We run surface-mount placement lines whose feeder tables are full. We need an electric tape feeder that presents two 8 mm tapes from one table slot.

1. Quantity: 20,000 a year. Mid-priced: each machine takes dozens, but a stopped machine costs more than a feeder.
2. Tape: two independent lanes of EIA-481 8 mm tape, paper or embossed, up to 2.5 mm high. Steps of 2 or 4 mm; 20 steps of 4 mm a second in each lane. Loaded tape should not bend tighter than 25 mm radius.
3. Picking: pocket repeatable within ±0.05 mm, and adjustable by ±0.2 mm in each lane separately. Chips must not jump out.
4. Cover film: peel films that need up to 1.0 N. Store the film from a 16 m reel; empty it without tools.
5. Table: slots lie at 21 mm pitch and all are filled. The T slot takes a neck 6 mm wide and a flange 15 x 3.5 mm, whose top is 9 mm below the table's face; the space under it is free. Tape runs 104.5 mm above that face, lanes 10.5 mm apart.
6. Positions behind the table's seat for a 6 mm locating pin: pickup 13.5 mm; clamping bar 419.5 mm, 17.5 mm down; forward-facing eight-way connector 431 mm, 60.25 mm down and, seen from behind, 1.5 mm right of the slot's middle, up to 1 mm out of line.
7. Room when shut: 700 mm long, 135 mm above the table's face, 100 mm below.
8. Handling: at most 2.8 kg. One hand releases it with at most 20 N; whatever holds the bar must drop 5 mm. It survives 100 N on the handle and 150 N on the release.
9. Supply: 24 V DC, at most 25 W, plugged in live; RS-485 commands.
10. Use: indoors, 10 to 40 °C, among loose chips. It reports splices and has keys for manual feeding. Wear parts of one lane can be changed without disturbing the other.

**Design reasoning**

**Two lanes in 21 mm**

Width rules everything. Two separate 10.5 mm feeders, each with two 0.8 mm covers, would have 8.9 mm inside: enough for a tape, too little for a useful motor. I use one frame, 19 mm wide, with 0.8 mm covers on both sides, 20.6 mm in all. The lanes share its middle web and can borrow each other's width for motors.

A feed motor 46 mm long cannot lie across the feeder, so the motors lie in its plane and turn the sprockets through bevel gears. Two 12 mm motors side by side need 24 mm. They are therefore stacked, pointing at the sprocket axis from 12° and 42° below level. The bevel rings face each other. If the far ring faced outward, its motor's axis would lie 6.5 mm from the middle and its case would reach 12.5 mm, outside the cover at 10.3 mm.

**Stepping the tape and fixing the stop**

Each sprocket has 32 pins at 4 mm, which gives a pitch radius of 20.4 mm. A 750 rpm gearmotor through 12:80 teeth turns it at 112.5 rpm, or 240 mm/s of tape. A 4 mm stroke at that speed takes 17 ms of the 50 ms allowed. The rest is for starting, stopping and picking.

Holding position with the motor alone is simpler, but the mesh needs 0.05 to 0.1 mm of backlash. At the tape that grows by 20.4/16, to as much as 0.13 mm, which uses up the whole tolerance. So a sprung pawl places the sprocket. Its 4 mm ball bearing rests between two of 64 round crests, one notch for each 2 mm. The spring puts about 13 N on the roller, which seats the sprocket with 0.095 N m, or 4.7 N at the pins. Presser, film and reel pull back with about 3.2 N. Each stroke ends with the pinion in the middle of its backlash, so that only the roller decides.

The pawl turns on an eccentric with 0.3 mm of throw. Turning it shifts that lane's pickup by about 0.3 mm each way.

The motor must also lift the pawl out: 4.7 + 3.2 = 7.9 N. Its rated 0.18 N m gives 8.8 N. That margin is thin and stays open: the stroke's torque, with acceleration, has to be worked out against the 0.36 N m peak. A 16 mm motor on the near axis, 1.6 mm off the middle, would reach 9.6 mm and break through the frame's side.

**Holding tape and chip at the pickup**

A steel channel hinged behind the pickup holds the tape on the pins. A sprung leaf welded inside presses the tape 4.5 mm behind the pocket's centre, so that thin and thick tapes both lie on the deck. A second, weaker leaf carries a magnet under the pocket to keep the chip in. Guide, pressing leaf and thumb lever are C45 strip, formed soft and hardened as one. Replaceable stainless rails line the trough.

Each guide and latch has its own pivot pin, held by one set screw. A common pin would be cheaper, but removing it would free both lanes.

**Peeling without tying film to tape**

Gearing the film rollers to the sprocket would save two motors. But a 0.1% mismatch over 16 m is 16 mm of slack or stretch, and the feed motor has no force to spare. Each lane therefore has its own peel motor and a sprung lever between window and nip. The lever's spring pulls 1.3 N on a 29 mm arm; the film acts on about 31 mm, so its tension starts at 1.2 N. When slack lets the lever down, its flag enters a photo switch and the nip runs. The nip roller has a 13 mm pitch diameter and turns at 865°/s, so it takes 98 mm/s of film against 80 mm/s of tape.

Above the rollers only about 25 mm is left under the height limit, so the film is stored behind them, in a chamber about 145 x 60 x 8.5 mm in each lane, with a snap door at the rear. That is roughly 70 cm³ for about 5 cm³ of solid film.

**One casting to carry it**

A frame milled from plate would start as a 623 x 119 x 19 mm block of 3.8 kg, mostly turned into chips. At 20,000 a year a die casting in A380 pays. It has a 2 mm web, 2° of draft and a parting plane at the middle. Sole, deck, motor seats, bores and both sides are milled, because draft cannot locate gears or covers.

The T rail is not cast on: draft would slope its flange, and aluminium would wear in the slot. It is drawn C45, zinc plated and screwed on. An investment-cast stainless foot leads it in.

**Clamp and plug**

A long lever under the handle pulls its hook up behind the table's bar. Squeezed through 14°, the hook's crest, 24 mm ahead of the pivot, drops 6 mm. The spring then reaches about 39 N at 35 mm from the pivot; the hand, at 129 mm, needs about 11 N. A 150 N squeeze against the stop bends the lever to about 310 MPa, so it is toughened C45, 2 mm thick.

The connector floats 1 mm across and in height on two posts. Its 0 V pins are the longest and its supply pins come next. A soft start on the controller limits the inrush.

**Processes for the rest**

Covers, levers, pawls and latches are stamped. Sprockets combine pins, notches and bevel teeth, so they are metal injection moulded in 17-4PH and finish-milled on pins and notches. Motor brackets are sintered, film rollers and peel gears moulded in acetal. Gearmotors, ball bearings, photo switches, connector, magnets and most screws are bought.

**Assembly from both sides**

1. Press the pins into the frame; fit locating pin, rail and foot.
2. Fit the far sprocket, near pawl and feed motors, then the near sprocket, axle and far pawl. A shim of 0.3 to 0.7 mm sets each sprocket's bevel mesh.
3. Fit peel motors, gears, tension levers, nip releases and doors.
4. Add clamp housing, connector, boards, splice sensor and wires.
5. Fit latches, rails and guides lane by lane.
6. Calibrate each eccentric from the far side, then close the covers.

**Check against the brief**

- Volume: processes suit 20,000 a year. Price: not costed.
- Tape height: met; the trough is 2.6 mm deep. Steps of 2 and 4 mm: met. Twenty steps a second: to be tested, given the thin force margin.
- Bend radius: missed locally. The ramp's bends are 30 mm or more, but the entry lip has 6 mm, the handle's underside above it 10 mm, and the shallow 7° break behind the deck has 10 mm on the edge rail and is sharp on the frame. The reel must stand so that tape enters nearly level. Lip, underside and break must all be rounded to at least 25 mm, on frame and edge rail; the lip then takes more length under the handle.
- Repeatability and chip retention: to be tested. Adjustment: met, ±0.3 mm for ±0.2 mm.
- Peeling: missed. At a friction of about 0.2 the 170° fold leaves 1.2/1.8 = 0.7 N of the 1.0 N; the lever's spring must give the film over 1.8 N, and the feed force be summed again. Friction at the fold is to be tested. Film storage: to be tested, since loose film packs badly. The doors need no tools.
- Table interfaces: met for rail (neck 6 mm, flange 15 x 3.5 mm, 9 mm down), pin (5.98 mm), pickup (13.5 mm behind it), tape (104.5 mm up, lanes 10.5 mm apart) and connector (431 mm back, 60.25 mm down, 1.5 mm right). The bar's section is not given: please send it. The hook's hold on it is to be tested. The foot's toe stands 0.4 mm higher than the rail's flange, so a slot that just fits the rail will stop it. The toe's top must come down by 0.7 mm and its 15 mm width by 0.3 mm, which leaves the casting the 0.3 mm that its neck already has; its passage through the slot and its hold at the front are then to be tested. With labels the width is 20.7 mm, which leaves only 0.3 mm to the next feeder; a bent cover will rub. The tolerances across it must be summed.
- Room: met, at 628 of 700 mm long, 120 of 135 mm above and 87 of 100 mm below.
- Mass: the specified 2.45 kg is a compatible feeder's figure; to be confirmed on the scales.
- Release: met, 11 N and 6 mm.
- Handle: 100 N at its end acts 78 mm behind the slimmest section. Counting only its uncored half, 9 x 6.7 mm, the stress is 7,800/67 = 116 MPa against a yield of about 160 MPa; met there, with rail and foot to be tested. Hard squeeze: the lever holds, with 310 MPa against about 490 MPa; the stop tab is to be tested.
- Power: 0.74 A for four running motors plus logic is under 19 W, met in steady running. Simultaneous starts can reach 1.5 A, or 36 W against 25 W; the controller must cap them, and they are to be tested. Live plugging and RS-485: provided, to be tested.
- Temperature: motor heating at 40 °C is to be tested. Loose chips can fall past the near sprocket, whose well is open, into its gears; it needs a shield. Splice sensors and four keys: provided. Separate service: met for guides, latches and edge rails; missed for the sprockets, which share one axle, and for the near pawl, which comes out only after the far one. Freeing them takes separate axles and a new layout of the head: would you accept opening both lanes for these parts?

The rounder tape path, the smaller toe, the stronger film spring, the chip shield and the cap on starts are not yet in the model that follows. All hold up its release, the first two because they alter the frame's die and the foot's mould. So does your answer on the shared axle, since a new head would alter that die too.

design.py (build123d, millimetres) builds the pieces and their assembly, and ends with product, the parts list, where each made piece names the folder of its shop programs. Its other words: bodies: what moves as one, the first standing still; joins: how the copies of a body hold; joints: a tree, each at 0 in the pose drawn; stops: copies that meet at the end of a range; couples: gears, screws, belts and cables; followers: pushed along until they touch; springs: their two ends; order: each copy with the way it comes from, and how far; show: about six seconds of the product at work; stands: false if it is held, hung or bolted down; mounted: what a wall, door or bench holds; bends: pressed aside as the other moves; part_of: the larger machine; yearly: how many are made in a year; spec: the ratings, loads, sizes and flows of such a product; drives: what moves each axis; tools: tool points with their payload; harnesses: wires and cables with their ends, holds and runs, cut to length. Part 1 of 5:

FILE: design.py
"""Dual-lane 8 mm electric tape feeder.

Side-view places are (x, h): x from the sprocket end to the handle, h above the frame's sole.
A third number rounds that corner. The near lane lies at -y, the far lane at +y.
"""
import functools
import math

from build123d import *


# ---------------------------------------------------------------- main sizes
SOLE = 87  # the frame's sole above the underside of the clamp housing
HALF = 9.5  # half the frame's width
HEAD_HALF = 9.3  # the same under the guides and latches
WEB = 1  # half the middle web
DRAFT, DIE_DRAFT = 1, 2  # of mouldings, and of the die casting
STOCK, SIDE_STOCK = 0.6, 0.4  # on the edges and on the sides of castings, where they are milled
TIGHT = 0.02  # the interference of a pressed pin
PITCH = {1.6: 0.35, 2: 0.4, 2.5: 0.45, 3: 0.5, 5: 0.8}  # ISO 261 coarse threads
CLEAR = {1.6: 1.7, 2: 2.2, 2.5: 2.7, 3: 3.4}  # ISO 273 clearance holes
DOWEL_D, EDGE_BREAK, PIN_LEAD = 3, 0.2, 0.3
SUNK_HEAD = {2: 4.48, 2.5: 5.6, 3: 6.7}  # ISO 10642
COVER_T, SINK_D, SINK_HOLE = 0.8, SUNK_HEAD[2.5], 4.4
SKIN = HALF + COVER_T
LANE = 5.25  # half the lane pitch
SIDES = (-1, 1)  # near, far
NEAR, FAR, UP, DOWN, FRONT, BACK = (0, -1, 0), (0, 1, 0), (0, 0, 1), (0, 0, -1), (-1, 0, 0), (1, 0, 0)

# EIA-481 8 mm tape: feed holes 1.5 at 4, 1.75 from the edge; pockets 3.5 from the holes
TAPE_W, HOLE_PITCH, HOLE_EDGE, HOLE_TO_POCKET, FILM_W = 8, 4, 1.75, 3.5, 5.4
HOLE_Y = HOLE_EDGE - TAPE_W / 2  # from the lane's middle
POCKET_Y = HOLE_Y + HOLE_TO_POCKET
TROUGH_W, TROUGH_DEEP = 4.4, 2.6  # for embossed pockets
DECK, LOW_DECK = 104.5, 103
TROUGH_X, TROUGH_H = (5, 150), LOW_DECK - TROUGH_DEEP


def polar(centre, radius, angle, aside=0):
    """The place at a radius and angle from a centre, and `aside` to the left of that ray."""
    c, s = math.cos(math.radians(angle)), math.sin(math.radians(angle))
    return (centre[0] + radius * c - aside * s, centre[1] + radius * s + aside * c)


def heading(angle, length=1):
    """A side-view direction as a vector."""
    x, h = polar((0, 0), length, angle)
    return (x, 0, h)


def box(x0, x1, y0, y1, *radius):
    return [(x0, y0, *radius), (x1, y0, *radius), (x1, y1, *radius), (x0, y1, *radius)]


def mirrored(corners):
    """An outline from its half on one side of the x axis."""
    return corners + [(x, -y, *radius) for x, y, *radius in corners[::-1]]


def slanted(centre, angle, corners):
    """Corners given along and beside a ray from a centre."""
    return [(*polar(centre, c[0], angle, c[1]), *c[2:]) for c in corners]


# ---------------------------------------------------------------- feed drive
SPROCKET = (-1, 84.5)
PINS, RIM_R, PIN_TIP_R, PIN_T, PIN_W, PIN_TIP_W = 32, 20, 21.8, 0.8, 1.15, 0.4
PIN_TAPER_R, PIN_TAPER_BLEND, PIN_RELIEF_D = 20.6, 2, 1  # the pins roll freely in and out of a straight tape's holes
NOTCHES, NOTCH_R, NOTCH_D, CREST_R = 64, 17.2, 2, 0.35  # 2 mm of tape a notch
FEED_MODULE, FEED_RING_TEETH, PINION_TEETH, FEED_FACE = 0.4, 80, 12, 3
SHIFT, PRESSURE_ANGLE, FEED_THINNING = 0.3, 20, 0.04  # pinion and ring are both thinned
WELL_D, WELL_FLOOR, AXLE_SEAT = 46.2, 6.2, 4.5
AXLE_D, AXLE_JOURNAL, AXLE_HEAD_D, AXLE_SLOT_ANGLE = 5, 4.99, 12, 73
AXLE_END, AXLE_FLOOR = 7.1, 7.3  # the axle ends short of its seat's floor, so that its screw clamps the inner rings
BEARING_D, BEARING_W, BEARING_SPLIT, BEARING_SEAT, BEARING_LAND = 8, 2.5, 6.5, 8.02, 0.3
SHIM_D, SHIM_T = 6.4, 0.5
AXLE_HEAD_T, AXLE_COLLAR, AXLE_COLLAR_D, AXLE_SLOT, AXLE_THREAD = 1.4, 0.3, 6, (1, 0.8), 5
BEARING_Z, RIM_Z = {-1: 0, 1: -1}, PIN_T / 2  # on a sprocket: its first bearing seat, and the rim's inner face
NOTCH_Z, RING_Z = {-1: (RIM_Z, 2.8), 1: (-2.8, -1)}, {-1: 2.8, 1: RIM_Z}  # the notched ring's faces, and the foot of the bevel ring
SPROCKET_SECTION = {  # (radius, z), from the recess round the axle's head to the hub
    -1: [(6.3, BEARING_Z[-1]), (6.4, -1.5), (RIM_R, -1.5, 0.8), (RIM_R, RIM_Z), *[(NOTCH_R, z) for z in NOTCH_Z[-1]], (12.5, RING_Z[-1]),
         (12, 1.5, 0.5), (5.8, 1.5, 0.5), (5.6, 5.5)],
    1: [(6.2, BEARING_Z[1]), (6.5, NOTCH_Z[1][0]), *[(NOTCH_R, z) for z in NOTCH_Z[1]], (RIM_R, NOTCH_Z[1][1]), (RIM_R, RIM_Z), (5.8, RIM_Z, 0.5), (5.6, 4.5)],
}
BEARING_Y = [HOLE_Y - LANE + k * (BEARING_W + SHIM_T) for k in range(4)]
MOTOR_D, MOTOR_PILOT, MOTOR_HOLES, SHAFT_D, SHAFT_L, SHAFT_FLAT = 12, 5, 9, 3, 10, 1
FEED_MOTOR_L, PEEL_MOTOR_L, PINION_GAP, PINION_PLAY = 46, 34, 2.4, 0.02
PINION_SHANK, PINION_HEEL = 5, 0.3
FEED_REACH = 26.5  # from the sprocket axis to the motor's face
FEED_ANGLE = {-1: -12, 1: -42}
FEED_Y = {-1: -1.6, 1: -0.5}  # the bevel rings face each other
FEED_FOOT = {-1: 1, 1: -1}  # the side of the motor on which its bracket is screwed down
BRACKET_T, BRACKET_W, BRACKET_TIP, BRACKET_LEG = 2, 9, 6.3, (6.5, 9, 5)  # its leg's inner and outer face beside the motor, and its length
BRACKET_FOOT_T, BRACKET_SOLE = 3, 0.5  # the foot's sole lies so far under the motor's axis
FOOT_ASIDE, FOOT_HOLES, FOOT_MARGIN = 12.5, (10.5, 19.5), 3  # a bracket's screws beside its motor and behind its face
FENCE, FENCE_H, FENCE_BOSS_D, FENCE_BOSS_ASIDE = FOOT_ASIDE + FOOT_MARGIN, 1.2, 7.5, 13.5  # the milled edge that aims a feed motor at the axle
STAY_REACH, STAY_T, STAY_W, STAY_RISER, STAY_OVERHANG = 68, 0.8, 6, 5.4, 2.5


def nested(d):
    """From the sprocket's axis to the middle of a circle d across that lies on two crests."""
    along, aside = polar((0, 0), NOTCH_R - CREST_R, 180 / NOTCHES)
    return along + math.sqrt((CREST_R + d / 2) ** 2 - aside ** 2)


# ---------------------------------------------------------------- roller pawls
DETENT_D, DETENT_BORE, DETENT_W, DETENT_SPLIT, DETENT_GAP = 4, 1.5, 2, 2.6, 0.15  # ball bearing 681X ZZ
DETENT_JOURNAL, DETENT_PIN_SEAT = 1.48, 2
PAWL_ANGLE, PAWL_ARM, PAWL_THROW = {-1: -67.5, 1: -22.5}, 25, 0.3  # the throw trims the pick position each way
DETENT, PAWL = ({s: polar(SPROCKET, nested(DETENT_D), PAWL_ANGLE[s], aside) for s in SIDES} for aside in (0, -PAWL_ARM))  # a pivot lies on its roller's tangent
PAWL_SCREW = {s: polar(PAWL[s], PAWL_THROW, PAWL_ANGLE[s]) for s in SIDES}
PAWL_T, PAWL_EYE_R, PAWL_NOSE_R, PAWL_TAIL_R, PAWL_BORE = 1.5, 5.2, 2.4, 3, 7
PAWL_SEAT, PAWL_PLAY, PAWL_BUSH = {-1: -4.35, 1: 1.85}, 0.05, (8, 6, 6.1)  # outside, bore, length
ECCENTRIC_D, ECCENTRIC_L, ECCENTRIC_BORE = PAWL_BUSH[1] - 0.04, PAWL_BUSH[2] + 2 * PAWL_PLAY, 2.1
ECCENTRIC_FLATS, ECCENTRIC_FLANGE, ECCENTRIC_HOLLOW_D, ECCENTRIC_FLOOR = 7, 1.3, 4.6, 5.2  # its screw's head lies in the hollow
PAWL_FACE = {-1: PAWL_SEAT[-1] + PAWL_PLAY, 1: PAWL_SEAT[1] + ECCENTRIC_L - PAWL_PLAY}  # the pawls' outer faces
PAWL_Y = {-1: PAWL_FACE[-1], 1: PAWL_FACE[1] - PAWL_T}  # their near faces, which carry the rollers
PAWL_ANCHOR_D, ANCHOR_NECK, ANCHOR_GROOVE, ANCHOR_COLLAR, ANCHOR_SEAT, ANCHOR_DEPTH = 3, 1.5, 1.5, 1.8, -2.8, 4.7
PAWL_ANCHOR, PAWL_SPAN, PAWL_PULL, PAWL_PIN_REACH = (12, 43), 22.5, {-1: 174, 1: 180}, 3.85  # a spring's span and direction from the anchor
PAWL_NECK, PAWL_WIRE = 2, 0.8
PAWL_HOOK = (PAWL_NECK + PAWL_WIRE) / 2  # a hook's wire lies so far beyond its pin's axis
PAWL_TAIL, PAWL_SPRING = ({s: polar(PAWL_ANCHOR, along, PAWL_PULL[s]) for s in SIDES} for along in (PAWL_SPAN, -PAWL_HOOK))
PAWL_HOLES = {s: [(PAWL_BORE, PAWL[s]), (DETENT_PIN_SEAT, DETENT[s]), (PAWL_ANCHOR_D - TIGHT, PAWL_TAIL[s])] for s in SIDES}
PAWL_SPRING_L, PAWL_SPRING_Y = PAWL_SPAN + 2 * PAWL_HOOK, {s: PAWL_FACE[s] - s * PAWL_PIN_REACH for s in SIDES}

# ---------------------------------------------------------------- tape guides and latches
GUIDE, GUIDE_T, GUIDE_HALF, GUIDE_TOP, GUIDE_OPENS = (74, 91), 0.5, 4.7, 107.1, 53
GUIDE_BEND, GUIDE_REST, GUIDE_BORE = 0.75, 99, 3.1
GUIDE_SIDE = [(-21.5, 105.5, 0.3), (-21.5, 103.5, 1), (-17.5, GUIDE_REST, 1), (51.5, GUIDE_REST, 3), (63, 91, 6), (68.5, 82.6, 3), (76, 84, 3),
              (83.9, 87.8, 1), (78.5, 96, 3), (69, 99.5, 2), (59, 104.6, 2), (59, 108), (-14, 108), (-14, 105.5, 0.3), (-17.7, 104.7, 1)]  # the horns are undercut by 12 degrees
GUIDE_MID = GUIDE_TOP - GUIDE_T / 2
GUIDE_NOSE = [(-13, GUIDE_MID), (-19, GUIDE_MID), (-24.5, 104), (-28.5, 97.3)]
GUIDE_ROOF_HALF, GUIDE_NOSE_HALF = GUIDE_HALF - GUIDE_T - GUIDE_BEND, 4
GUIDE_NOSE_X, GUIDE_NOSE_TIP = (-15.5, -17), (3.5, 3.1)  # where it widens; length and half width of its tip
GUIDE_LIP = [(58, GUIDE_MID), (62, GUIDE_MID), (66, 107.8)]
PICKUP_X, PICKUP_L = SPROCKET[0] + 4.5 * HOLE_PITCH, 5  # a pocket lies midway between two holes
PICKUP_Y, PIN_SLOT_W = POCKET_Y - FILM_W / 2 - 0.1, 1.4
GUIDE_WINDOW_X, GUIDE_SLOT_L = (PICKUP_X - 4, PICKUP_X + 13), 12  # the film leaves at 170 degrees
PRESSER_T, PRESSER_TIP_GAP, PRESSER_BEND, PRESSER_SLOT_L = 0.3, 0.1, 2, 20
PRESSER_X, PRESSER_RAMP_X, PRESSER_ROOT_W = (-21.8, 61), (21.5, 51), 6.8
PRESSER_KNEE, PRESSER_SET = (44, 106), 6  # free, the knee is bent so many degrees further: the heel presses 0.25 tape with 1.2 N, and 1.1 tape with 2 N
PRESSER_LOW, PRESSER_HIGH = DECK + PRESSER_T / 2, GUIDE_TOP - GUIDE_T - PRESSER_T / 2
PRESSER = [(PRESSER_X[0], PRESSER_LOW + PRESSER_TIP_GAP), (PRESSER_RAMP_X[0], PRESSER_LOW), PRESSER_KNEE, (PRESSER_RAMP_X[1], PRESSER_HIGH), (PRESSER_X[1], PRESSER_HIGH)]
EDGE_RAIL_T, EDGE_RAIL_X, EDGE_SCREWS_X, EDGE_SCREW_Y = 0.5, (12.5, 91, 107.5), (50.5, 84), 1.05  # front end, start of its fall, rear end
TROUGH_WALL, SEAT_WALL = POCKET_Y - TROUGH_W / 2, -1.8  # from the lane's middle
EDGE_SEAT, EDGE_SEAT_H = box(TROUGH_X[0], 111, TROUGH_WALL, 4.4, 2), TROUGH_H - EDGE_RAIL_T  # in plan
LINER_END, REAR_DECK = 36, DECK + 0.1  # under the presser the edge rail covers the deck too, and the tape steps down onto it
LINER_SEAT, LINER_BED = box(TROUGH_X[0], LINER_END + 2.2, SEAT_WALL, 4.4, 2), DECK - EDGE_RAIL_T - 0.05
KEEPER_BAY_L, KEEPER_NOTCH = 20, (4, 1.5)  # the trough's wall swerves round a pivot's set screw; length and reach of the rail's notch there
KEEPER_BAY = [(GUIDE[0] - KEEPER_BAY_L / 2, TROUGH_WALL), (GUIDE[0], SEAT_WALL, 2), (GUIDE[0] + KEEPER_BAY_L / 2, TROUGH_WALL), (GUIDE[0], 0)]
SUPPORT_T, SUPPORT_W, SUPPORT_BEND = 0.3, 3.8, 2
SUPPORT_X, SUPPORT_RAMP_X, SUPPORT_SCREW, MAGNET_D, MAGNET_T = (13, 53.5), (21, 47), (EDGE_SCREWS_X[0], TROUGH_H), 3, 0.5
SUPPORT_KNEE, SUPPORT_SET = (37, 101.5), 1  # free, the knee is bent so many degrees further, and the tip stays 1.4 under the pins' tips
SUPPORT_LOW, SUPPORT_HIGH = TROUGH_H + SUPPORT_T / 2, DECK - SUPPORT_T / 2
SUPPORT = [(SUPPORT_X[0], SUPPORT_HIGH), (SUPPORT_RAMP_X[0], SUPPORT_HIGH), SUPPORT_KNEE, (SUPPORT_RAMP_X[1], SUPPORT_LOW), (SUPPORT_X[1], SUPPORT_LOW)]
PIVOT_PIN, PIVOT_HEAD, HEAD_PLAY = (DOWEL_D - 0.02, 9.85), (7, 0.25), 0.05  # diameter, length
PIVOT_GROOVE_AT, PIVOT_GROOVE_W, PIVOT_GROOVE_D = 4.75, 2.4, 2.5  # from the head
KEEPER_D, KEEPER_L, KEEPER_TIP, KEEPER_KEY = 2.5, 5, 1.9, (1.3, 2)  # the pivots' set screws
THUMB_T, THUMB_EYE = 0.3, PIVOT_HEAD[0] + 0.5
THUMB = [(73, 114.5, 1), (76.5, 114.5, 1), (78.5, 106, 3), (81, 102, 3), (83, 90, 3), (80, 83.5, 4), (71, 85, 4), (67, 91, 4), (72, 99, 5)]
LATCH, LATCH_LEAN, LATCH_T, LATCH_HALF, LATCH_OPENS = (-26.5, 73.5), -6, 0.6, 4.75, 18
LATCH_BORE, LATCH_KEEPER_H, LATCH_KEEPER_WELL = 3.1, 80.5, (3, 9)  # the floor, diameter and depth of the well over its set screw
PIVOTS = [(GUIDE, LANE + GUIDE_HALF + HEAD_PLAY), (LATCH, LANE + LATCH_HALF + HEAD_PLAY)]  # where the pins' heads begin; none stands out beyond the covers
GUIDE_KEEPERS, LATCH_KEEPERS = ([(x, s * (y - PIVOT_GROOVE_AT)) for s in SIDES] for (x, _), y in PIVOTS)
LATCH_FRONT, LATCH_LOW, LATCH_HIGH, LATCH_BEND = -6.1, -18.5, 9, 1.2  # its web, about its own pivot
LATCH_ROOT = LATCH_FRONT + LATCH_T + LATCH_BEND
LATCH_HOOK = [(LATCH_ROOT, LATCH_LOW), (1.2, LATCH_LOW, 1), (4.2, 0, 6), (1.8, 11, 10), (2.4, 24.4), (1.6, 32.4), (4.9, 32.05, 0.4)]
LATCH_ARM = [*LATCH_HOOK, (3.2, 35, 1), (0.4, 35.6, 1), (-3.1, 39.2, 0.8), (-6.4, 38.2, 0.6), (-1.8, 32.5, 2), (-1.2, 24, 3), (-6, 18.5, 1), (LATCH_ROOT, 11)]
LATCH_FAR_ARM = [*LATCH_HOOK, (3.7, 34.2, 1), (-5.4, 33.2, 1), (-5.4, 30.6, 1), (-1.7, 29.6, 1.5), (-1.2, 24, 3), (LATCH_ROOT, 11)]
LATCH_SPRING_AT, LATCH_SPRING_L, LATCH_SPRING_SEAT = -10, 9.4, 6.2

# ---------------------------------------------------------------- splice sensor
SPLICE_X, SPLICE_LEG_X, SPLICE_CAP_X = (113.5, 131), (108.5, 124), (109.5, 123.5)
SPLICE_TOP, SPLICE_CAP_TOP, SPLICE_LEG_Y, SPLICE_TUNNEL = 108, 112.4, 8.5, 104.8
SPLICE_LEG_LOW = {-1: 97, 1: 89.5}
BARB, BARB_GROOVE, BARB_H, BARB_X = 0.4, 0.6, 2, (SPLICE_LEG_X[0] + 2, SPLICE_LEG_X[1] - 2)  # inside the near leg
BARB_TOP, TUNNEL_R = SPLICE_LEG_LOW[-1] + BARB_H, 0.4
LEG_RELIEF, LEG_FLARE = {-1: (SPLICE_LEG_Y + 0.05, BARB_TOP), 1: (8.75, TROUGH_H - 0.1)}, 0.2  # each leg's inner face above a height: the far one clears the trough
SPLICE_SCREWS, SPLICE_SINK_D = [(111.5, 92.5), (118.5, 92.5)], 4.7
SPLICE_BOARD, SPLICE_BOARD_SIZE = (118.5, 106.4), (7.8, 18.4, 0.8)
SPLICE_EYES_Y, SPLICE_RESISTOR_Y, SPLICE_PADS_X, SPLICE_PAD_PITCH = (-7.25, 3.25), -4.2, -0.9, 1.27  # on the board
SPLICE_HALF, SPLICE_TRACK, FILM_SLOT_Y, FILM_SLOT = SKIN, 8.3, (0.6, 9.2), (1, 3.3)
SPLICE_MOUTH, SPLICE_WINDOW = (7, 0.1), (3.1, 1.9)  # length and flare; half length and half width
SPLICE_RECESS, SPLICE_LEAD_WAY, SPLICE_PEG_D = (1.8, 0.8), (5, 1), 2  # half length and depth; length and width

# ---------------------------------------------------------------- film tensioner
TENSION, TENSION_ROLLER, TENSION_LIFT = (210, 114), (250, 97), 13
LEVER_Y, LEVER_T = 1.1, 0.8
ROLLER_Y, ROLLER_W, ROLLER_D, FILM_TRACK, FILM_TRACK_D = 2.05, 6.6, 12.4, FILM_W + 0.2, 10.4
BUSH_D, BUSH_BORE, BUSH_SPIGOT, BUSH_END, ROLLER_BORE = 4.6, 3, 4, 8.7, 4.8
ROLLER_GATE_R, GATE_POCKET_D, GATE_SINK = (ROLLER_BORE + FILM_TRACK_D) / 4, 1.8, 0.5  # a moulded wheel's gate lies under its running face
CLIP_GROOVE, CLIP_GROOVE_D, CLIP_Y = 0.65, 2.3, BUSH_END + 0.15  # for DIN 6799 2.3
TENSION_AXLE = (3.02, 2.96, SKIN - 0.1)  # seat, journals, half length
STUD_HEAD_D, STUD_HEAD_T, STUD_SPIGOT, STUD_RIVET, STUD_UNDER = 13, 0.7, 3, 0.5, ROLLER_Y + ROLLER_W + 0.15 - LEVER_Y - LEVER_T
TENSION_STOP, TENSION_STOP_ANGLE = (219.5, 96.5), 41
TENSION_ANCHOR, TENSION_SPRING_ANGLE, TENSION_SPRING_L, TENSION_SPRING_Y = (203, 78.5), 25, 30.3, 4.5
TENSION_ANCHOR_D = 4  # its collars are wider than a hook's eye
TENSION_SPRING = polar(TENSION_ANCHOR, -0.95, TENSION_SPRING_ANGLE)
SWITCH, SWITCH_ANGLE, SWITCH_Y, SWITCH_T = (226.5, 72), 48, 2.2, 4.8
SWITCH_SCREWS = [polar(SWITCH, 0, SWITCH_ANGLE, aside) for aside in (-4, 4)]
FLAG_ENDS = [(9.1, 2.1), (19, 1.2)]  # along the switch's slot and aside: slanted, so that the inner end's arc is centred between the prongs
FLAG = [polar(SWITCH, along, SWITCH_ANGLE, aside) for along, aside in FLAG_ENDS]  # it leaves the beam at 9 degrees of lift, when the lever holds 4 mm of film
SPRING_TAB = [polar(TENSION_SPRING, TENSION_SPRING_L + 0.15, TENSION_SPRING_ANGLE, aside) for aside in (2, -2)]
TENSION_LEVER = [(185.5, 107.2, 0.7), (208.5, 121, 6), (220.5, 111.5, 6), (243.5, 102, 5), (256, 103, 5.5), (255.5, 90.5, 5.5), (245, 91, 4),
                 (242, 97, 1.5), (238, 97, 1), (240, 89, 1), FLAG[1], FLAG[0], (229.6, 81.7, 0.5), (235.2, 87.5, 2), (233.5, 91.6, 1),
                 SPRING_TAB[1], SPRING_TAB[0], (228.2, 94, 0.4), (*polar(TENSION_STOP, 1.5, TENSION_STOP_ANGLE, -5), 1),
                 (*polar(TENSION_STOP, 1.5, TENSION_STOP_ANGLE, 12.5), 3), (198, 108.6, 5)]
TENSION_WINDOW = [(221, 108, 0.6), (227, 101, 6), (235.5, 97, 1), (236.5, 101.5, 1.5)]

# ---------------------------------------------------------------- peel drive
PEEL_MODULE, NIP_TEETH, PEEL_TEETH = 0.5, 26, 50
PEEL_RING_MODULE, PEEL_RING_TEETH, PEEL_FACE, PEEL_RING_TRIM = 0.6, 40, 3.8, 0.3  # the bevel ring is trimmed to lie inside the spur teeth
NIP_THINNING, PEEL_THINNING = 0.03, 0.07  # of the teeth; the film lifts the pinch roller against its spring
NIP_PRESSURE_ANGLE, NIP_ADDENDUM = 30, 0.9  # blunt teeth, which the spring cannot wedge into each other
NIP, TRAIN_ANGLE = (301, 90.8), 55
PINCH = polar(NIP, PEEL_MODULE * NIP_TEETH, TRAIN_ANGLE)
PEEL = polar(NIP, -PEEL_MODULE * (NIP_TEETH + PEEL_TEETH) / 2, TRAIN_ANGLE)
PEEL_REACH, PEEL_Y = 21, 1.2
PEEL_ANGLE = {-1: -60, 1: -118}
PEEL_WINDOW = [(6.5, -5.2, 1), (16.8, -5.2, 1), (16.8, -9.6, 1), (27, -9.6, 1), (27, -7.3, 1), (57, -7.3, 1),
               (57, 7.3, 1), (16.8, 7.3, 1), (16.8, 5.2, 1), (6.5, 5.2, 1)]  # in the web, along and beside each motor
PEEL_POCKET, PEEL_SEAT = box(19, 46.5, -5, -FENCE, FOOT_MARGIN), PEEL_Y - BRACKET_SOLE  # milled for a bracket's foot
PEEL_FENCE, PEEL_FENCE_Y = box(28, 43, SIDE_STOCK - FENCE, -18, 1), 2.4  # a rib, whose milled edge aims the motor at the gear's pin
GEAR_BOSS, PEEL_BOSS, GEAR_IN, GEAR_OUT, PINCH_W = 2, 5, 2.15, 9.3, 5.6
PEEL_PIN_D, PINCH_PIN_D, PINCH_PIN_L, PINCH_KNURL_L, GEAR_PLAY = 4, 2, 8, 1, 0.15
PEEL_JOURNAL, PEEL_COLLAR_D, PEEL_COLLAR_T = PEEL_PIN_D - 0.06, 5.5, 0.6
THRUST_Y, THRUST_WASHER, GEAR_GROOVE_D = 7.3, (8, PEEL_PIN_D, 0.2), 3.2  # outside, bore, thickness; for DIN 6799 3.2
GEAR_CLIP_Y = THRUST_Y + THRUST_WASHER[2]
NIP_BORE, PINCH_BORE = (d + GEAR_PLAY for d in (DOWEL_D, PINCH_PIN_D))
PEEL_GEAR_FACE, PEEL_HUB_D, PEEL_RECESS_R = -4.6, 7.2, 10.4
NIP_HUB_WALL, NIP_RECESS_R, NIP_WEB, HUB_PROUD = 1.2, 4.5, 1.8, 0.2

# ---------------------------------------------------------------- nip release, film plate and doors
RELEASE, RELEASE_T, RELEASE_HALF, RELEASE_TOP, RELEASE_OPENS = (340, 99), 1, 4, 110, 10
RELEASE_MID, RELEASE_UNDER, RELEASE_BEND = (RELEASE_TOP - k * RELEASE_T for k in (0.5, 1, 2.5))
RELEASE_PLATE = [(302.5, RELEASE_MID), (367.5, RELEASE_MID), (378, 114)]
RELEASE_EAR_X, RELEASE_RELIEF = {-1: 335, 1: 331}, 1.5  # the ears are staggered, so that their reliefs leave no neck
RELEASE_EAR_ENDS = {-1: (357.5, 349.5), 1: (353, 349.5)}  # each lever's near and far ear
RELEASE_AXLE_END = LANE + RELEASE_HALF + 0.1
RELEASE_BORE, RELEASE_JOURNAL, RELEASE_SEAT, RELEASE_SHANK = 7, 6.85, 5, 4.96
RELEASE_ENDS, RELEASE_THREAD = {-1: -RELEASE_AXLE_END, 1: RELEASE_AXLE_END - 0.3}, 6  # the shank ends inside the sleeve
RELEASE_SLEEVE = (RELEASE_JOURNAL, RELEASE_SEAT, RELEASE_AXLE_END - WEB)  # outside, bore, length
SPRING_PEG_D, SPRING_PEG_H = 4, 0.6  # half sheared from the lever
AXLE_SCREW_L, AXLE_SCREW_HEAD, AXLE_SCREW_KEY = 5, (12, 0.8), (1.5, 1.6)  # diameter or flats, and height
RELEASE_EAR = [(334, 93, 5.5), (345.5, 93, 5.5)]
RELEASE_SCREWS_X, RELEASE_SPRING = (320, 327), (363.5, 98)
RELEASE_STOP_D, RELEASE_STOP_H, RELEASE_STOP_FOOT = (6.2, 4.4, 2), 6.25, 0.8  # across foot, root and tip
FORK_LOW, FORK_ROOM = 100.8, 0.5  # the fork hangs clear of the frame, so that the spring's force lies on the rollers
FORK = [(303, RELEASE_UNDER), (303, 97.5, 4), (313, 97.5, 3), (318, FORK_LOW + 1, 2), (324, FORK_LOW), (331, FORK_LOW), (333.5, 102), (333.5, RELEASE_UNDER)]
FILM_SEAT, FILM_PLATE_X, FILM_PLATE_HALF, FILM_PLATE_T = 94.8, (283, 294.5), LANE + TAPE_W / 2, 0.5
FILM_SCREWS = [(x, FILM_SEAT) for x in (286, 290.5)]  # between the two films
DOOR, DOOR_T, DOOR_W, DOOR_TOP, DOOR_OPENS, DOOR_EYE_R = (484.45, 25.85), 0.8, 7.2, 106.5, 79, DOWEL_D / 2 + 0.05
DOOR_POST, DOOR_Y = [(480, 22), (488, 22), (488, 97.5), (485, 97.5), (485, 33, 2), (480, 29, 2)], (GEAR_BOSS + HALF) / 2  # the web is doubled between the doors
LEAF_T, LEAF_W, LEAF_H = 0.15, DOOR_W, 102.4
LEAF_RIVET_D, LEAF_RIVET_HOLE, LEAF_RIVET_Y, LEAF_RIVET_H = 1.2, 1.3, 1.7, 104.4
LEAF_X = DOOR[0] + DOOR_EYE_R - LEAF_T / 2
DOOR_LEAF = [(LEAF_X, 106.3), (LEAF_X, LEAF_H), (480.4, LEAF_H), (479, 100.4), (476.6, 102)]

# ---------------------------------------------------------------- panel and controller
PANEL_X, PANEL_HALF, PANEL_LOW, PANEL_TOP, PANEL_WALL = (389, 471.5), 10, 100.2, 112.7, 1.5
PANEL_MID = sum(PANEL_X) / 2
PANEL_SCREWS_X, PANEL_SEAT, PANEL_SCREW_SEAT, BOARD_T = (398.5, 465.5), 103, 110.2, 1.6
PANEL_BOSS, PANEL_PILLAR_D, PANEL_COUNTERBORE, PANEL_HOLE, PANEL_BOARD_INSET = (7.4, 2.4), 5.2, 5.4, 2.8, 2  # diameter and depth
KEY_X, KEY_PITCH, KEY_D, KEY_GAP, KEY_PROUD = 409, 13.5, 10, 0.25, 0.3
KEYS_X = [KEY_X + KEY_PITCH * k for k in range(4)]
MAT_END, MAT_HALF, MAT_WALL, PLUNGER = 6.4, 7.2, 1, (3.5, 0.45)  # the plungers stand over switches 5 high
PIPE_D, PIPE_SHOULDER_D, PIPE_FOOT_D, PIPE_HOLLOW = 2.5, 3.7, 4.8, (2.8, 1.2)  # diameter and depth
LAMPS, PIPE_FOOT = [(393, -4.5), (393, 4.5)], PANEL_SEAT + BOARD_T + 0.05 - PANEL_TOP
CONTROLLER = [(95, 8, 2), (200, 8, 2), (200, 16, 2), (186, 30, 2), (165, 30, 1), (165, 65, 2), (147, 83, 2), (95, 83, 2)]
CONTROLLER_SCREWS, CONTROLLER_Y = [(106, 79.5), (175, 11.5), (99, 11.5), (147, 76)], -2
PANEL_SOCKET_Y, PANEL_NETS = -4, ["+5V", "LAMP1", "LAMP2", "KEY1", "KEY2", "KEY3", "KEY4", "GND"]
# the controller's sockets: reference, place, the way that the mouth looks, and nets from pin 1 on
SOCKETS = {
    "base": ("J1", (160, 20), 0, ["+24V_IN", "GND", "BUS_B", "BUS_A"]),
    "near feed": ("J2", (98.5, 56), 180, ["NEAR_FEED1", "NEAR_FEED2", "+5V", "NEAR_A", "NEAR_B", "NEAR_Z", "GND"]),
    "far feed": ("J3", (98.5, 32), 180, ["FAR_FEED1", "FAR_FEED2", "+5V", "FAR_A", "FAR_B", "FAR_Z", "GND"]),
    "near peel": ("J4", (161.5, 42.2), 0, ["NEAR_PEEL1", "NEAR_PEEL2"]),
    "far peel": ("J5", (161.5, 34.8), 0, ["FAR_PEEL1", "FAR_PEEL2"]),
    "near switch": ("J6", (161.5, 50.2), 0, ["+5V", "NEAR_FILM", "GND"]),
    "far switch": ("J7", (161.5, 58.8), 0, ["+5V", "FAR_FILM", "GND"]),
    "splice": ("J8", (132, 76), 180, ["+5V", "NEAR_SPLICE", "FAR_SPLICE", "GND"]),
    "panel": ("J9", (188.4, 20), 45, PANEL_NETS[::-1]),  # the flat cable joins pin 1 to pin 8
}

# ---------------------------------------------------------------- rail, foot and clamp
RAIL_X, RAIL_NECK, RAIL_W, RAIL_H, RAIL_FLANGE = (64.5, 413), 6, 15, 12.5, 3.5
RAIL_SCREWS_X, RAIL_DOWELS_X, RAIL_SINK = [88 + 104 * k for k in range(4)], (112, 360), 1.5
RAIL_SINK_D, SOLE_DOWEL_L, SOLE_DOWEL_DEPTH = SUNK_HEAD[3] + 2 * RAIL_SINK, 10, 3.5
DOWEL_SLIP, RAIL_SLOT = 3.02, (4.5, 7)  # the rear dowel lies in a slot: length, depth
RAIL_HALF = [(RAIL_NECK / 2, 0), (RAIL_NECK / 2, RAIL_FLANGE - RAIL_H, 0.5), (RAIL_W / 2, RAIL_FLANGE - RAIL_H, 0.5), (RAIL_W / 2, -RAIL_H, 0.5)]
RAIL_SECTION = RAIL_HALF + [(-c[0], *c[1:]) for c in RAIL_HALF[::-1]]
FOOT_X, FOOT_H, FOOT_FLANGE, FOOT_NECK = (25, 49.5), 17.3, 4.5, RAIL_NECK - 0.3  # the cast neck passes any slot that fits the rail
FOOT_SHOE = [(7.5, -10.3, 1), (7.5, -FOOT_H, 3), (FOOT_X[1], -FOOT_H, 0.8), (FOOT_X[1], FOOT_FLANGE - FOOT_H), (24, FOOT_FLANGE - FOOT_H, 1.5), (23.3, -8.5, 1)]
FOOT_STEM = [(22, -14), (FOOT_X[1], -14), (FOOT_X[1], STOCK), (FOOT_X[0], STOCK), (FOOT_X[0], -7.5, 2), (22, -9)]
FOOT_SCREWS_X, FOOT_DOWEL_X, FOOT_SCREW_SEAT, FOOT_COUNTERBORE = (30.5, 44.5), 37.5, -14.2, 6
LOCATOR_X, LOCATOR_SEATS, LOCATOR_D, LOCATOR_SEAT_D = 3.5, (6, 14), RAIL_NECK - 0.02, 4.98  # the pin leads the rail through its slot
LOCATOR_COLLAR_D, LOCATOR_NECK_D, LOCATOR_THREAD = 10, 4.48, 5
LOCATOR_Z = (-11.5, -4.5, 6, 17)  # tip, collar, start and end of its thread
HOUSING_T, HOUSING_Y, HOUSING_COVER_T, HOUSING_COVER_HOLE, HOUSING_COVER_SINK = 1.5, -10, 1.5, 2.5, 4.5
HOUSING_REACH, HOUSING_END, APRON_Y, APRON_LOW = 8.3, 499.3, -6, -12  # the flanges' far edge; the rear flange's end, which is bent down
HOUSING_FRONT = [(420.5, -8, 1), (436.5, -12.5, 7), (439.5, -20, 4), (431, -32.5, 4)]
HOUSING = [(420.5, -3), *HOUSING_FRONT, (431.3, -55.4), (435.2, -55.4), (435.2, -57.4), (434.3, -57.4), (434.3, -63.4), (435.2, -63.4),
           (435.2, -65.8), (431.5, -65.8, 1), (431.5, -84), (477, -84), (477, -81, 1), (479.6, -81, 1), (479.6, -85.8), (482.8, -85.8, 1.5),
           (492.3, -45.3), (488, -45.3, 0.9), (488, -43.3, 0.9), (489.5, -43.3), (489.5, -38), (488, -38, 0.9), (488, -36, 0.9), (494.5, -36),
           (500.5, -13, 10), (501, -4.5, 0.8), (HOUSING_END, -4.5, 0.7), (HOUSING_END, -3), (471.5, -3), (471.5, -4.8, 1.2), (468.7, -4.8, 1.2), (468.7, -0.6), (448.4, -0.6),
           (448.4, -4.8, 1.2), (445.6, -4.8, 1.2), (445.6, -3)]
HOUSING_FLANGES = [((445.6, -3), (420.5, -3), HOUSING_REACH), ((HOUSING_END, -3), (471.5, -3), HOUSING_REACH), ((433, -84), (477, -84), HOUSING_REACH),
                   ((434.3, -57.4), (434.3, -63.4), -4.8), ((489.5, -43.3), (489.5, -38), -3)]
HOUSING_COVER_BACK = [(479.9, -85), (489.3, -46.5)]
HOUSING_COVER_STOP = [(495.5, -14.65), (495.5, -HOUSING_T - 0.05)]  # its upper edge bears under the housing's flange
HOUSING_COVER = [(420.5, -0.3), *HOUSING_FRONT, (431.5, -87, 3), (479.4, -87), *HOUSING_COVER_BACK, (489.8, -44.5), (492.8, -44.5, 1),
                 (499.3, -16.6, 1), (495.5, -16.6), *HOUSING_COVER_STOP, (494.5, -0.3)]
HOUSING_SCREWS_X = (426, 480, 492)
CLAMP, CLAMP_T, CLAMP_Y, CLAMP_JOGGLE, CLAMP_LIFT = (447, -24.7), 2, -6.6, 3.5, 14
CLAMP_JOGGLE_X, CLAMP_BORE, CLAMP_BEND = (510, 517.5), 6, 3
CLAMP_POST, CONNECTOR_POST = (7, 10, 0.85, CLAMP_BORE - 0.12), (2.5, 6, 3, 4)  # spigot, collar, collar's length, shank
POST_DIMPLE = (2.2, 0.4)  # diameter and depth, from the riveting punch
POST_FLARE, POST_THREAD, POST_END = 0.5, 5.5, -2 * HOUSING_Y - HOUSING_T - HOUSING_COVER_T
HOOK_CHIN, HOOK_BACK = (431, -32.5, 3), [(423, -17, 1), (428, -25.5, 4), (436.5, -25.5, 2), (442, -18.5, 4)]
HOOK, HOOK_HEEL = [HOOK_CHIN, (411.5, -25.5, 0.5), *HOOK_BACK], [(453.5, -18.5, 5), (453.5, -33, 5)]
HOOK_CHEEK = [*HOOK, *HOOK_HEEL]
HOOK_BLOCK = [HOOK_CHIN, (415.5, -26.9, 0.5), (415.5, -22.6, 0.5), *HOOK_BACK, *HOOK_HEEL]  # it ends behind the cheeks' points
HOOK_W, HOOK_RIVETS, CLAMP_SHIM = 10.6, [(419, -25), (437, -29)], (12, 6, 1)  # outside, bore, thickness
RIVET_D, RIVET_HOLE, RIVET_GRIP = 2.5, 2.6, HOOK_W + 2 * CLAMP_T
RIVET_HEAD, RIVET_DIMPLE = (4.5, 0.6), (2, 0.4)  # diameter, height
HOOK_Y, CHEEK_Y = CLAMP_Y + CLAMP_T / 2, CLAMP_Y + CLAMP_T / 2 + HOOK_W
PADDLE = [(574, -33.5, 8), (579.5, -32, 6), (587, -33.5, 4), (584.5, -56.5, 4), (576, -55, 4), (571, -52, 7), (563.5, -51)]  # inside the grip
PADDLE_KEYS, PADDLE_KEY_D = [(578.5, -39), (577.5, -48.5)], 3  # the grip's two faces join through these holes
CLAMP_LEVER = [*HOOK, (453, -18.5, 6), (499.5, -27.4, 20), (511, -29, 20), *PADDLE, (509.5, -38.6, 10), (496, -38), (468, -38, 5), (453, -33, 10)]
CLAMP_EYE, CLAMP_EYE_SIZE, CLAMP_EYE_ANGLE = (538, -38), (7.5, 5.5), -8
GRIP = [(566, -31), (572.5, -31.5, 6), (578.5, -29.5, 8), (589.5, -31.5, 6), (586, -58.5, 6), (575, -57, 6), (570.5, -54, 5), (563.5, -53)]
GRIP_T, GRIP_EDGE_R = 6, 1.5
GRIP_DIMPLE, GRIP_DIMPLE_R, GRIP_DIMPLE_DEEP = (576, -43.5), 6, 0.5  # a ball's radius
CLAMP_SPRING, CLAMP_SPRING_L = (HOUSING_FLANGES[2][1][0] + 1.5 * HOUSING_T, -40), 39
CLAMP_TAB, HOUSING_EYE_H = [(CLAMP_SPRING[0] + 3 * s, -38) for s in SIDES], CLAMP_SPRING[1] - CLAMP_SPRING_L - 0.6
CONNECTOR_POSTS = [(462.5, -56), (462.5, -64.5)]
POST_HOLES = [(CLAMP_POST[0], [CLAMP]), (CONNECTOR_POST[0], CONNECTOR_POSTS)]
HOUSING_HOLES, HOUSING_HOLE_D = [(x + 5.5, h) for x, h in CONNECTOR_POSTS], 1.5
EYE_D, EYE_W, EYE_TOP = 2.5, 8, 3.6  # the housing's eye for the spring
CONNECTOR, CONNECTOR_Y, CONNECTOR_SIZE = (434.5, -60.25), 1.5, (21, 12, 22)
CONTACTS = (5.8, 5, 4.2, 4.2)  # the lengths of its rows of pins: 0 V mates first, then the supply, then bus and spares
CONNECTOR_FLOAT, CONNECTOR_SLOT_W, CONNECTOR_LEAD = 1, 4.1, (2, 30)  # each way, across and in height; its funnel's depth and angle

# ---------------------------------------------------------------- covers and labels
SOLE_ROW, DECK_ROW, ROOF_ROW, CHANNEL_ROW, SEAM_COLUMN, DOOR_COLUMN = 5, 97, 95.5, 22.5, 375, 478.5  # of the covers' screws
SEAM_X, SEAM_H, SEAM_GAP, COVER_END, LOWER_COVER_H, CHAMBER_COVER_H = 380, 28, 0.5, 487.5, 17.5, 19
MIDDLE_SCREWS = [(131.5, DECK_ROW), (171.5, DECK_ROW), (253, 81.5), (222.5, SOLE_ROW), (333.5, CHANNEL_ROW), (SEAM_COLUMN, CHANNEL_ROW), (SEAM_COLUMN, SOLE_ROW)]
CHAMBER_SCREWS = [(266.5, 86), (327, 96), (386, ROOF_ROW), (DOOR_COLUMN, ROOF_ROW), (318, 62), (336.5, 33.5), (405.5, 29.5), (DOOR_COLUMN, 23)]
LOWER_SCREWS = [(385, SOLE_ROW), (483, SOLE_ROW)]
DRIVE_BOSSES = [(8, 34.5), (36, 21), (76, SOLE_ROW), (26.5, 93.5), (89.5, 81)]
DRIVE_SCREWS = DRIVE_BOSSES + MIDDLE_SCREWS[:-1]
FAR_SCREWS = [*CHAMBER_SCREWS, (470.5, SOLE_ROW)]
COVER_SCREWS = {-1: MIDDLE_SCREWS + CHAMBER_SCREWS + LOWER_SCREWS, 1: DRIVE_SCREWS + FAR_SCREWS}
SIGHT_HOLE = (314, 69.5)
MIDDLE_EDGE = [(125, 102.5), (175.5, 102, 1), (204, 72.5, 2), (219, 72.5), (228.5, 62.5, 1), (235, 69.5, 0.5), (238.5, 66.5, 2), (242.5, 71.5, 3),
               (238.5, 77.5, 1), (246, 85, 8), (251, 87.5, 3), (255.5, 86.5, 3), (332.5, SEAM_H, 2), (SEAM_X, SEAM_H, 4), (SEAM_X, 0)]
MIDDLE_COVER = [*MIDDLE_EDGE, (212, 0), (212, 6.5, 2), (128.5, 90, 4), (125, 90.5, 1)]
DRIVE_COVER = [*MIDDLE_EDGE, (26.5, 0, 1), (26.5, 13, 1), (31.5, 13, 1), (31.5, 30, 4), (-13, 30, 2), (-20.5, 45.5, 1), (-24, 45.5, 1), (-24, 53, 1), (-20, 54, 1), (-20, 90, 2),
               (-11, 98.5, 2), (46, 98.5, 2), (61, 89.5, 3), (67, 81, 2), (85, 81, 1), (85, 102.5, 1), (108, 102.5, 1), (108, 89, 1), (125, 89, 1)]
CHAMBER_EDGE = [(SEAM_X + SEAM_GAP, SEAM_H + SEAM_GAP, 4 + SEAM_GAP), (333, SEAM_H + SEAM_GAP, 2), (255.5, 87.5, 0.5), (282.5, 96, 10), (299, 97.5, 1), (300, 104, 3), (304, 108, 3),
                (320.5, 107.5, 2), (330, 101.5, 2), (333, 101, 1), (333, 92, 6.5), (343.5, 92, 6.5), (354.5, 100, 8), (486, 100, 1), (486, 23.5), (COVER_END, 22.5)]

CHAMBER_COVER = [*CHAMBER_EDGE, (COVER_END, CHAMBER_COVER_H), (SEAM_X + SEAM_GAP, CHAMBER_COVER_H)]
FAR_COVER = [*CHAMBER_EDGE, (COVER_END, 0), (SEAM_X + SEAM_GAP, 0)]
LOWER_COVER = box(SEAM_X + SEAM_GAP, COVER_END, 0, LOWER_COVER_H, 0.5)
LABEL_T, LABEL_R, LABEL_FLOOR = 0.1, 1.2, -8.5
RATING_LABEL, NOTICE_LABEL = ((123, 29), 74, 43.5), ((452.5, 68.5), 59, 13.5)  # middle, length, height
SERVICE_LABEL, THREADING_LABEL = ((437.5, 48), 89, 17), ((294.5, 84), 21, 11.5)

# ---------------------------------------------------------------- frame
CAST_HALF, ROOT_R, BLEND_R = HALF + SIDE_STOCK, 0.5, 1.5
BOSS_D, COVER_THREAD = 6.4, 6
SCREW_BOSS_D, PIN_BOSS_D, PAWL_BOSS_D, GEAR_BOSS_D, AXLE_BOSS_D = 6, 5.5, 7, 8, 9
SIDE_VIEW = box(-40, 600, -5, 125)
DECK_X = (12.5, 86, 104)  # its front edge, and its fall to the low deck
CHANNEL_H = (10, 16)  # floor and roof of the tape channel
TAIL_X, TAIL_TOP, TAIL_HALF, TAIL_EDGE_R = 488, 23, 9, 0.9  # behind the covers the sides stay as cast, with round edges for the hand
FRAME_BODY = [(-30, 83, 3), (-24, 90.5), (-12, 98, 3), (DECK_X[0], 98, 1), (DECK_X[0], DECK + STOCK), (DECK_X[1], DECK + STOCK), (DECK_X[2], LOW_DECK), (141, LOW_DECK, 30),
              (234, CHANNEL_H[0], 40), (TAIL_X, CHANNEL_H[0]), (TAIL_X, -STOCK), (25.5, -STOCK, 2.5), (25.5, 5.5, 1.5), (0.5, 5.5, 1), (-1, 7.5, 1),
              (-9.5, 7.5, 5), (-14, 16, 10), (-13, 28, 8), (-20.5, 44.5, 3), (-29.5, 44.5, 1.5), (-29.5, 52, 1), (-27.5, 53, 1), (-27.5, 66, 2), (-30, 70, 2)]
FRAME_ROOF = [(168, 102, 1), (168, DECK_ROW), (173, DECK_ROW), (254, CHANNEL_H[1], 30), (TAIL_X, CHANNEL_H[1]), (TAIL_X, TAIL_TOP), (468, TAIL_TOP), (468, 19.5),
              (SEAM_COLUMN, 19.5), (SEAM_COLUMN, 19), (258, 19, 25), (175, 102, 1)]
TAIL_BEAM = [(TAIL_X - 3, CHANNEL_H[0]), (512, CHANNEL_H[0], 6), (516.5, 4, 2), (514.5, -STOCK, 1.5), (TAIL_X - 3, -STOCK)]
HANDLE = [(TAIL_X - 3, CHANNEL_H[1]), (560, CHANNEL_H[1], 10), (593.5, 25.5, 2), (593.5, 36.5, 1.4), (591, 36.5, 2), (584, 31.5, 3), (527, 31.5, 2), (518, TAIL_TOP, 2), (TAIL_X - 3, TAIL_TOP)]
HANDLE_BEAD, HANDLE_BEAD_R = box(TAIL_X - 3, 559, CHANNEL_H[1], CHAMBER_COVER_H, 1.2), 0.4  # the tape channel's roof runs on along the handle
FRAME_WEB = [(130, 100), (140, 102.3), (194, 102.3, 1), (194, 108, 1), (205, 110, 2), (205, 119, 4.5), (215, 119, 4.5), (216, 105, 4), (224.3, 96, 2),
             (221.5, 92.3, 2), (207, 83.5, 2), (206.5, 72), (218, 72), (231, 85.5, 2), (257, 85.5), (281, 94), (298, 96), (302, 100, 2), (333, 100, 1),
             (335, 104, 3), (355.5, 104, 3), (359, 102), (359, 99), (488, 99, 1), (488, 29.5, 9), (504, 29.5, 8), (509, 31.2, 4), (528, 31.2), (562, 17.5), (559, 13.2, 2),
             (550, 13, 10), (516.5, 3.6), (510, 2), (238, 2), (140, 99)]
FRAME_FIN, FIN_HALF = [(205, 71.5), (219, 71.5), (251, 84), (246.5, 87.5, 3), (241, 101, 4), (214, 112), (205, 90)], 0.75  # between the tension levers
FRAME_LEAD = [(253, 83.5), (249.5, 81.5), (249.5, 87, 1), (257, 87.5, 3), (281, 95.5, 3), (293, 95.5, 0.8), (293, 90, 0.8), (280, 90, 3), (260, 83.5, 3)]
RIDGE = 102.5  # the chamber roof's top on both sides of the release springs
FRAME_TOP = [(318, 94, 1), (318, 97, 1), (323, 101, 1), (331.5, 101, 1), (332.5, 94.5, 3), (336.5, 91.5, 3), (344.5, 91.5, 3), (350.5, 95.5, 3),
             (357.8, RIDGE, 0.8), (359.5, RIDGE, 0.5), (359.5, 100), (367.5, 100), (367.5, RIDGE, 0.5), (388, RIDGE, 1), (388, 100), (478.5, 100),
             (480.3, 101.8, 1), (484.5, 101.8, 1), (486, 100), (486, 95.5, 1), (384, 95.5), (381, 99, 1.5), (372, 99, 1.5), (369, 95.5, 1.5),
             (356, 95.5, 4), (345.5, 88, 4), (335, 88, 4), (329, 93, 3)]
CHAMBER_WALL = [(310.6, 89), SIGHT_HOLE, CHAMBER_SCREWS[4], CHAMBER_SCREWS[5], CHAMBER_SCREWS[6], CHAMBER_SCREWS[7]]
SWITCH_WALL = [(203, 71.2), (218, 71.2), (227.2, 62.9)]
CHAMBER_WALL_T, SWITCH_WALL_T, WEB_BOSS_D, SIGHT_D = 3.6, 2.6, 7.2, 5
WEB_RIBS = [(box(173, 195, 100.5, 102.9), 2.5), (box(178, 207, 94.9, 96.7, 0.8), 1.8), (box(184, 208.5, 88.3, 90.1, 0.8), 1.8)]  # outline, half width
PANEL_PAD_SIDE = [(6, 98), (6, 99.5), (3.5, 100.1, 1), (3.5, PANEL_SEAT + STOCK, 1)]  # about a panel screw
PANEL_PADS, PANEL_PAD_HALF = [[(x + s * c[0], *c[1:]) for s in SIDES for c in PANEL_PAD_SIDE[::s]] for x in PANEL_SCREWS_X], 7.5
SWITCH_PAD = slanted(SWITCH, SWITCH_ANGLE, box(-5.5, 8, -6.2, 6.2, 1))
WEB_BOSSES = [*MIDDLE_SCREWS[1:3], *MIDDLE_SCREWS[4:6], *CHAMBER_SCREWS]
SLOT_HALF, SLOT_SAW, SLOT_R, LATCH_SLOT_X = 1.25, (78, 111.5), 30, -20.5  # sawn between the lanes for guides and latches
DRIVE_POCKET = [(-23, 74, 1.5), (-23, 68.5, 2), (-21, 66, 2), (-21, 61.8, 2), (-23.5, 59.3, 2), (-23.5, 47.5, 1.5),
                (-18, 47, 1), (-13.5, 38.5, 1.5), (-2.7, 38.5, 4), (-2.7, 32.5, 1.5), (34.5, 32.5, 4), (34.5, 11.2, 1.5), (27.5, 11.2, 1.2),
                (27.5, 8, 1.2), (30, 6, 1.5), (231, 6, 1.5), (231, 10, 2), (218, 19, 10), (139, 98, 5), (121.5, 98, 1.5), (121.5, 89.8, 2), (108.7, 89.8, 2), (108.7, 102),
                (60, 97.6), (0, 97.6), (0, 74)]
GUIDE_POCKETS, GUIDE_POCKET_FLOOR, GUIDE_WALL_T = [box(50, GUIDE[0] - 3, 80, 97.9), box(GUIDE[0] + 3, 108, 80, 97.9)], -5, 2.5
EDGE_BOSS = (11.5, 4)  # height and width, about the mouth of its thread
DRIVE_FLOOR, MOTOR_TROUGH, TROUGH_FLOOR = -6.5, box(FEED_REACH - 1, 85, -6, 6, 2), {-1: -7.9, 1: -7}
MOTOR_SADDLE_D, PAWL_ROOM = 5, box(15.2, 22, -14, 14)  # the well's floor is cut back for the far pawl
CABLE_GROOVE = [(227, 2.5, 1.5), (453, 2.5, 2.5), (453, -3, 1), (465, -3, 1), (465, 7.5, 3), (242, 7.5, 10), (227, 11.5, 1)]
BEAM_CORE = 3.5  # half the solid middle of the bottom beam
# coring: outline, side, floor
CORING = [(box(234, 369, 2.5, 7.5, 2), -1, -BEAM_CORE), (box(391, 477, 2.5, 7.5, 2), -1, -BEAM_CORE), (box(466.5, 475.5, 2.8, 7.2, 1.7), -1, 1.5),
          (box(368, 392, 2.8, 7.2, 1.7), 1, -1.5), (box(475, 488, 4.2, 8.2, 1.7), 1, 2.5), (box(483.5, 510, 4.2, 8.2, 1.7), 1, -2),
          (box(110.5, 119.5, 95, 99.2, 1.5), 1, -4), ([(481.5, 17.8, 1.2), (523.5, 17.8, 1.2), (523.5, 25.5, 1.2), (519, 21.2, 1), (481.5, 21.2, 1.2)], 1, 0),
          ([(576.5, 22.7, 1.5), (591.5, 27, 1.5), (591.5, 33, 1.3), (585.5, 29.5, 1), (576.5, 29.5, 1.5)], 1, -2)]
HANDLE_POCKET, HANDLE_POCKET_FLOOR, HANDLE_POCKET_RIM_R = box(525.5, 574, 21.5, 29.2, 3.7), 2, 0.8
WINDOW = [(-9, 14.3, 5), (31, 14.3, 1.5), (31, 29.5, 5), (-9, 29.5, 5)]
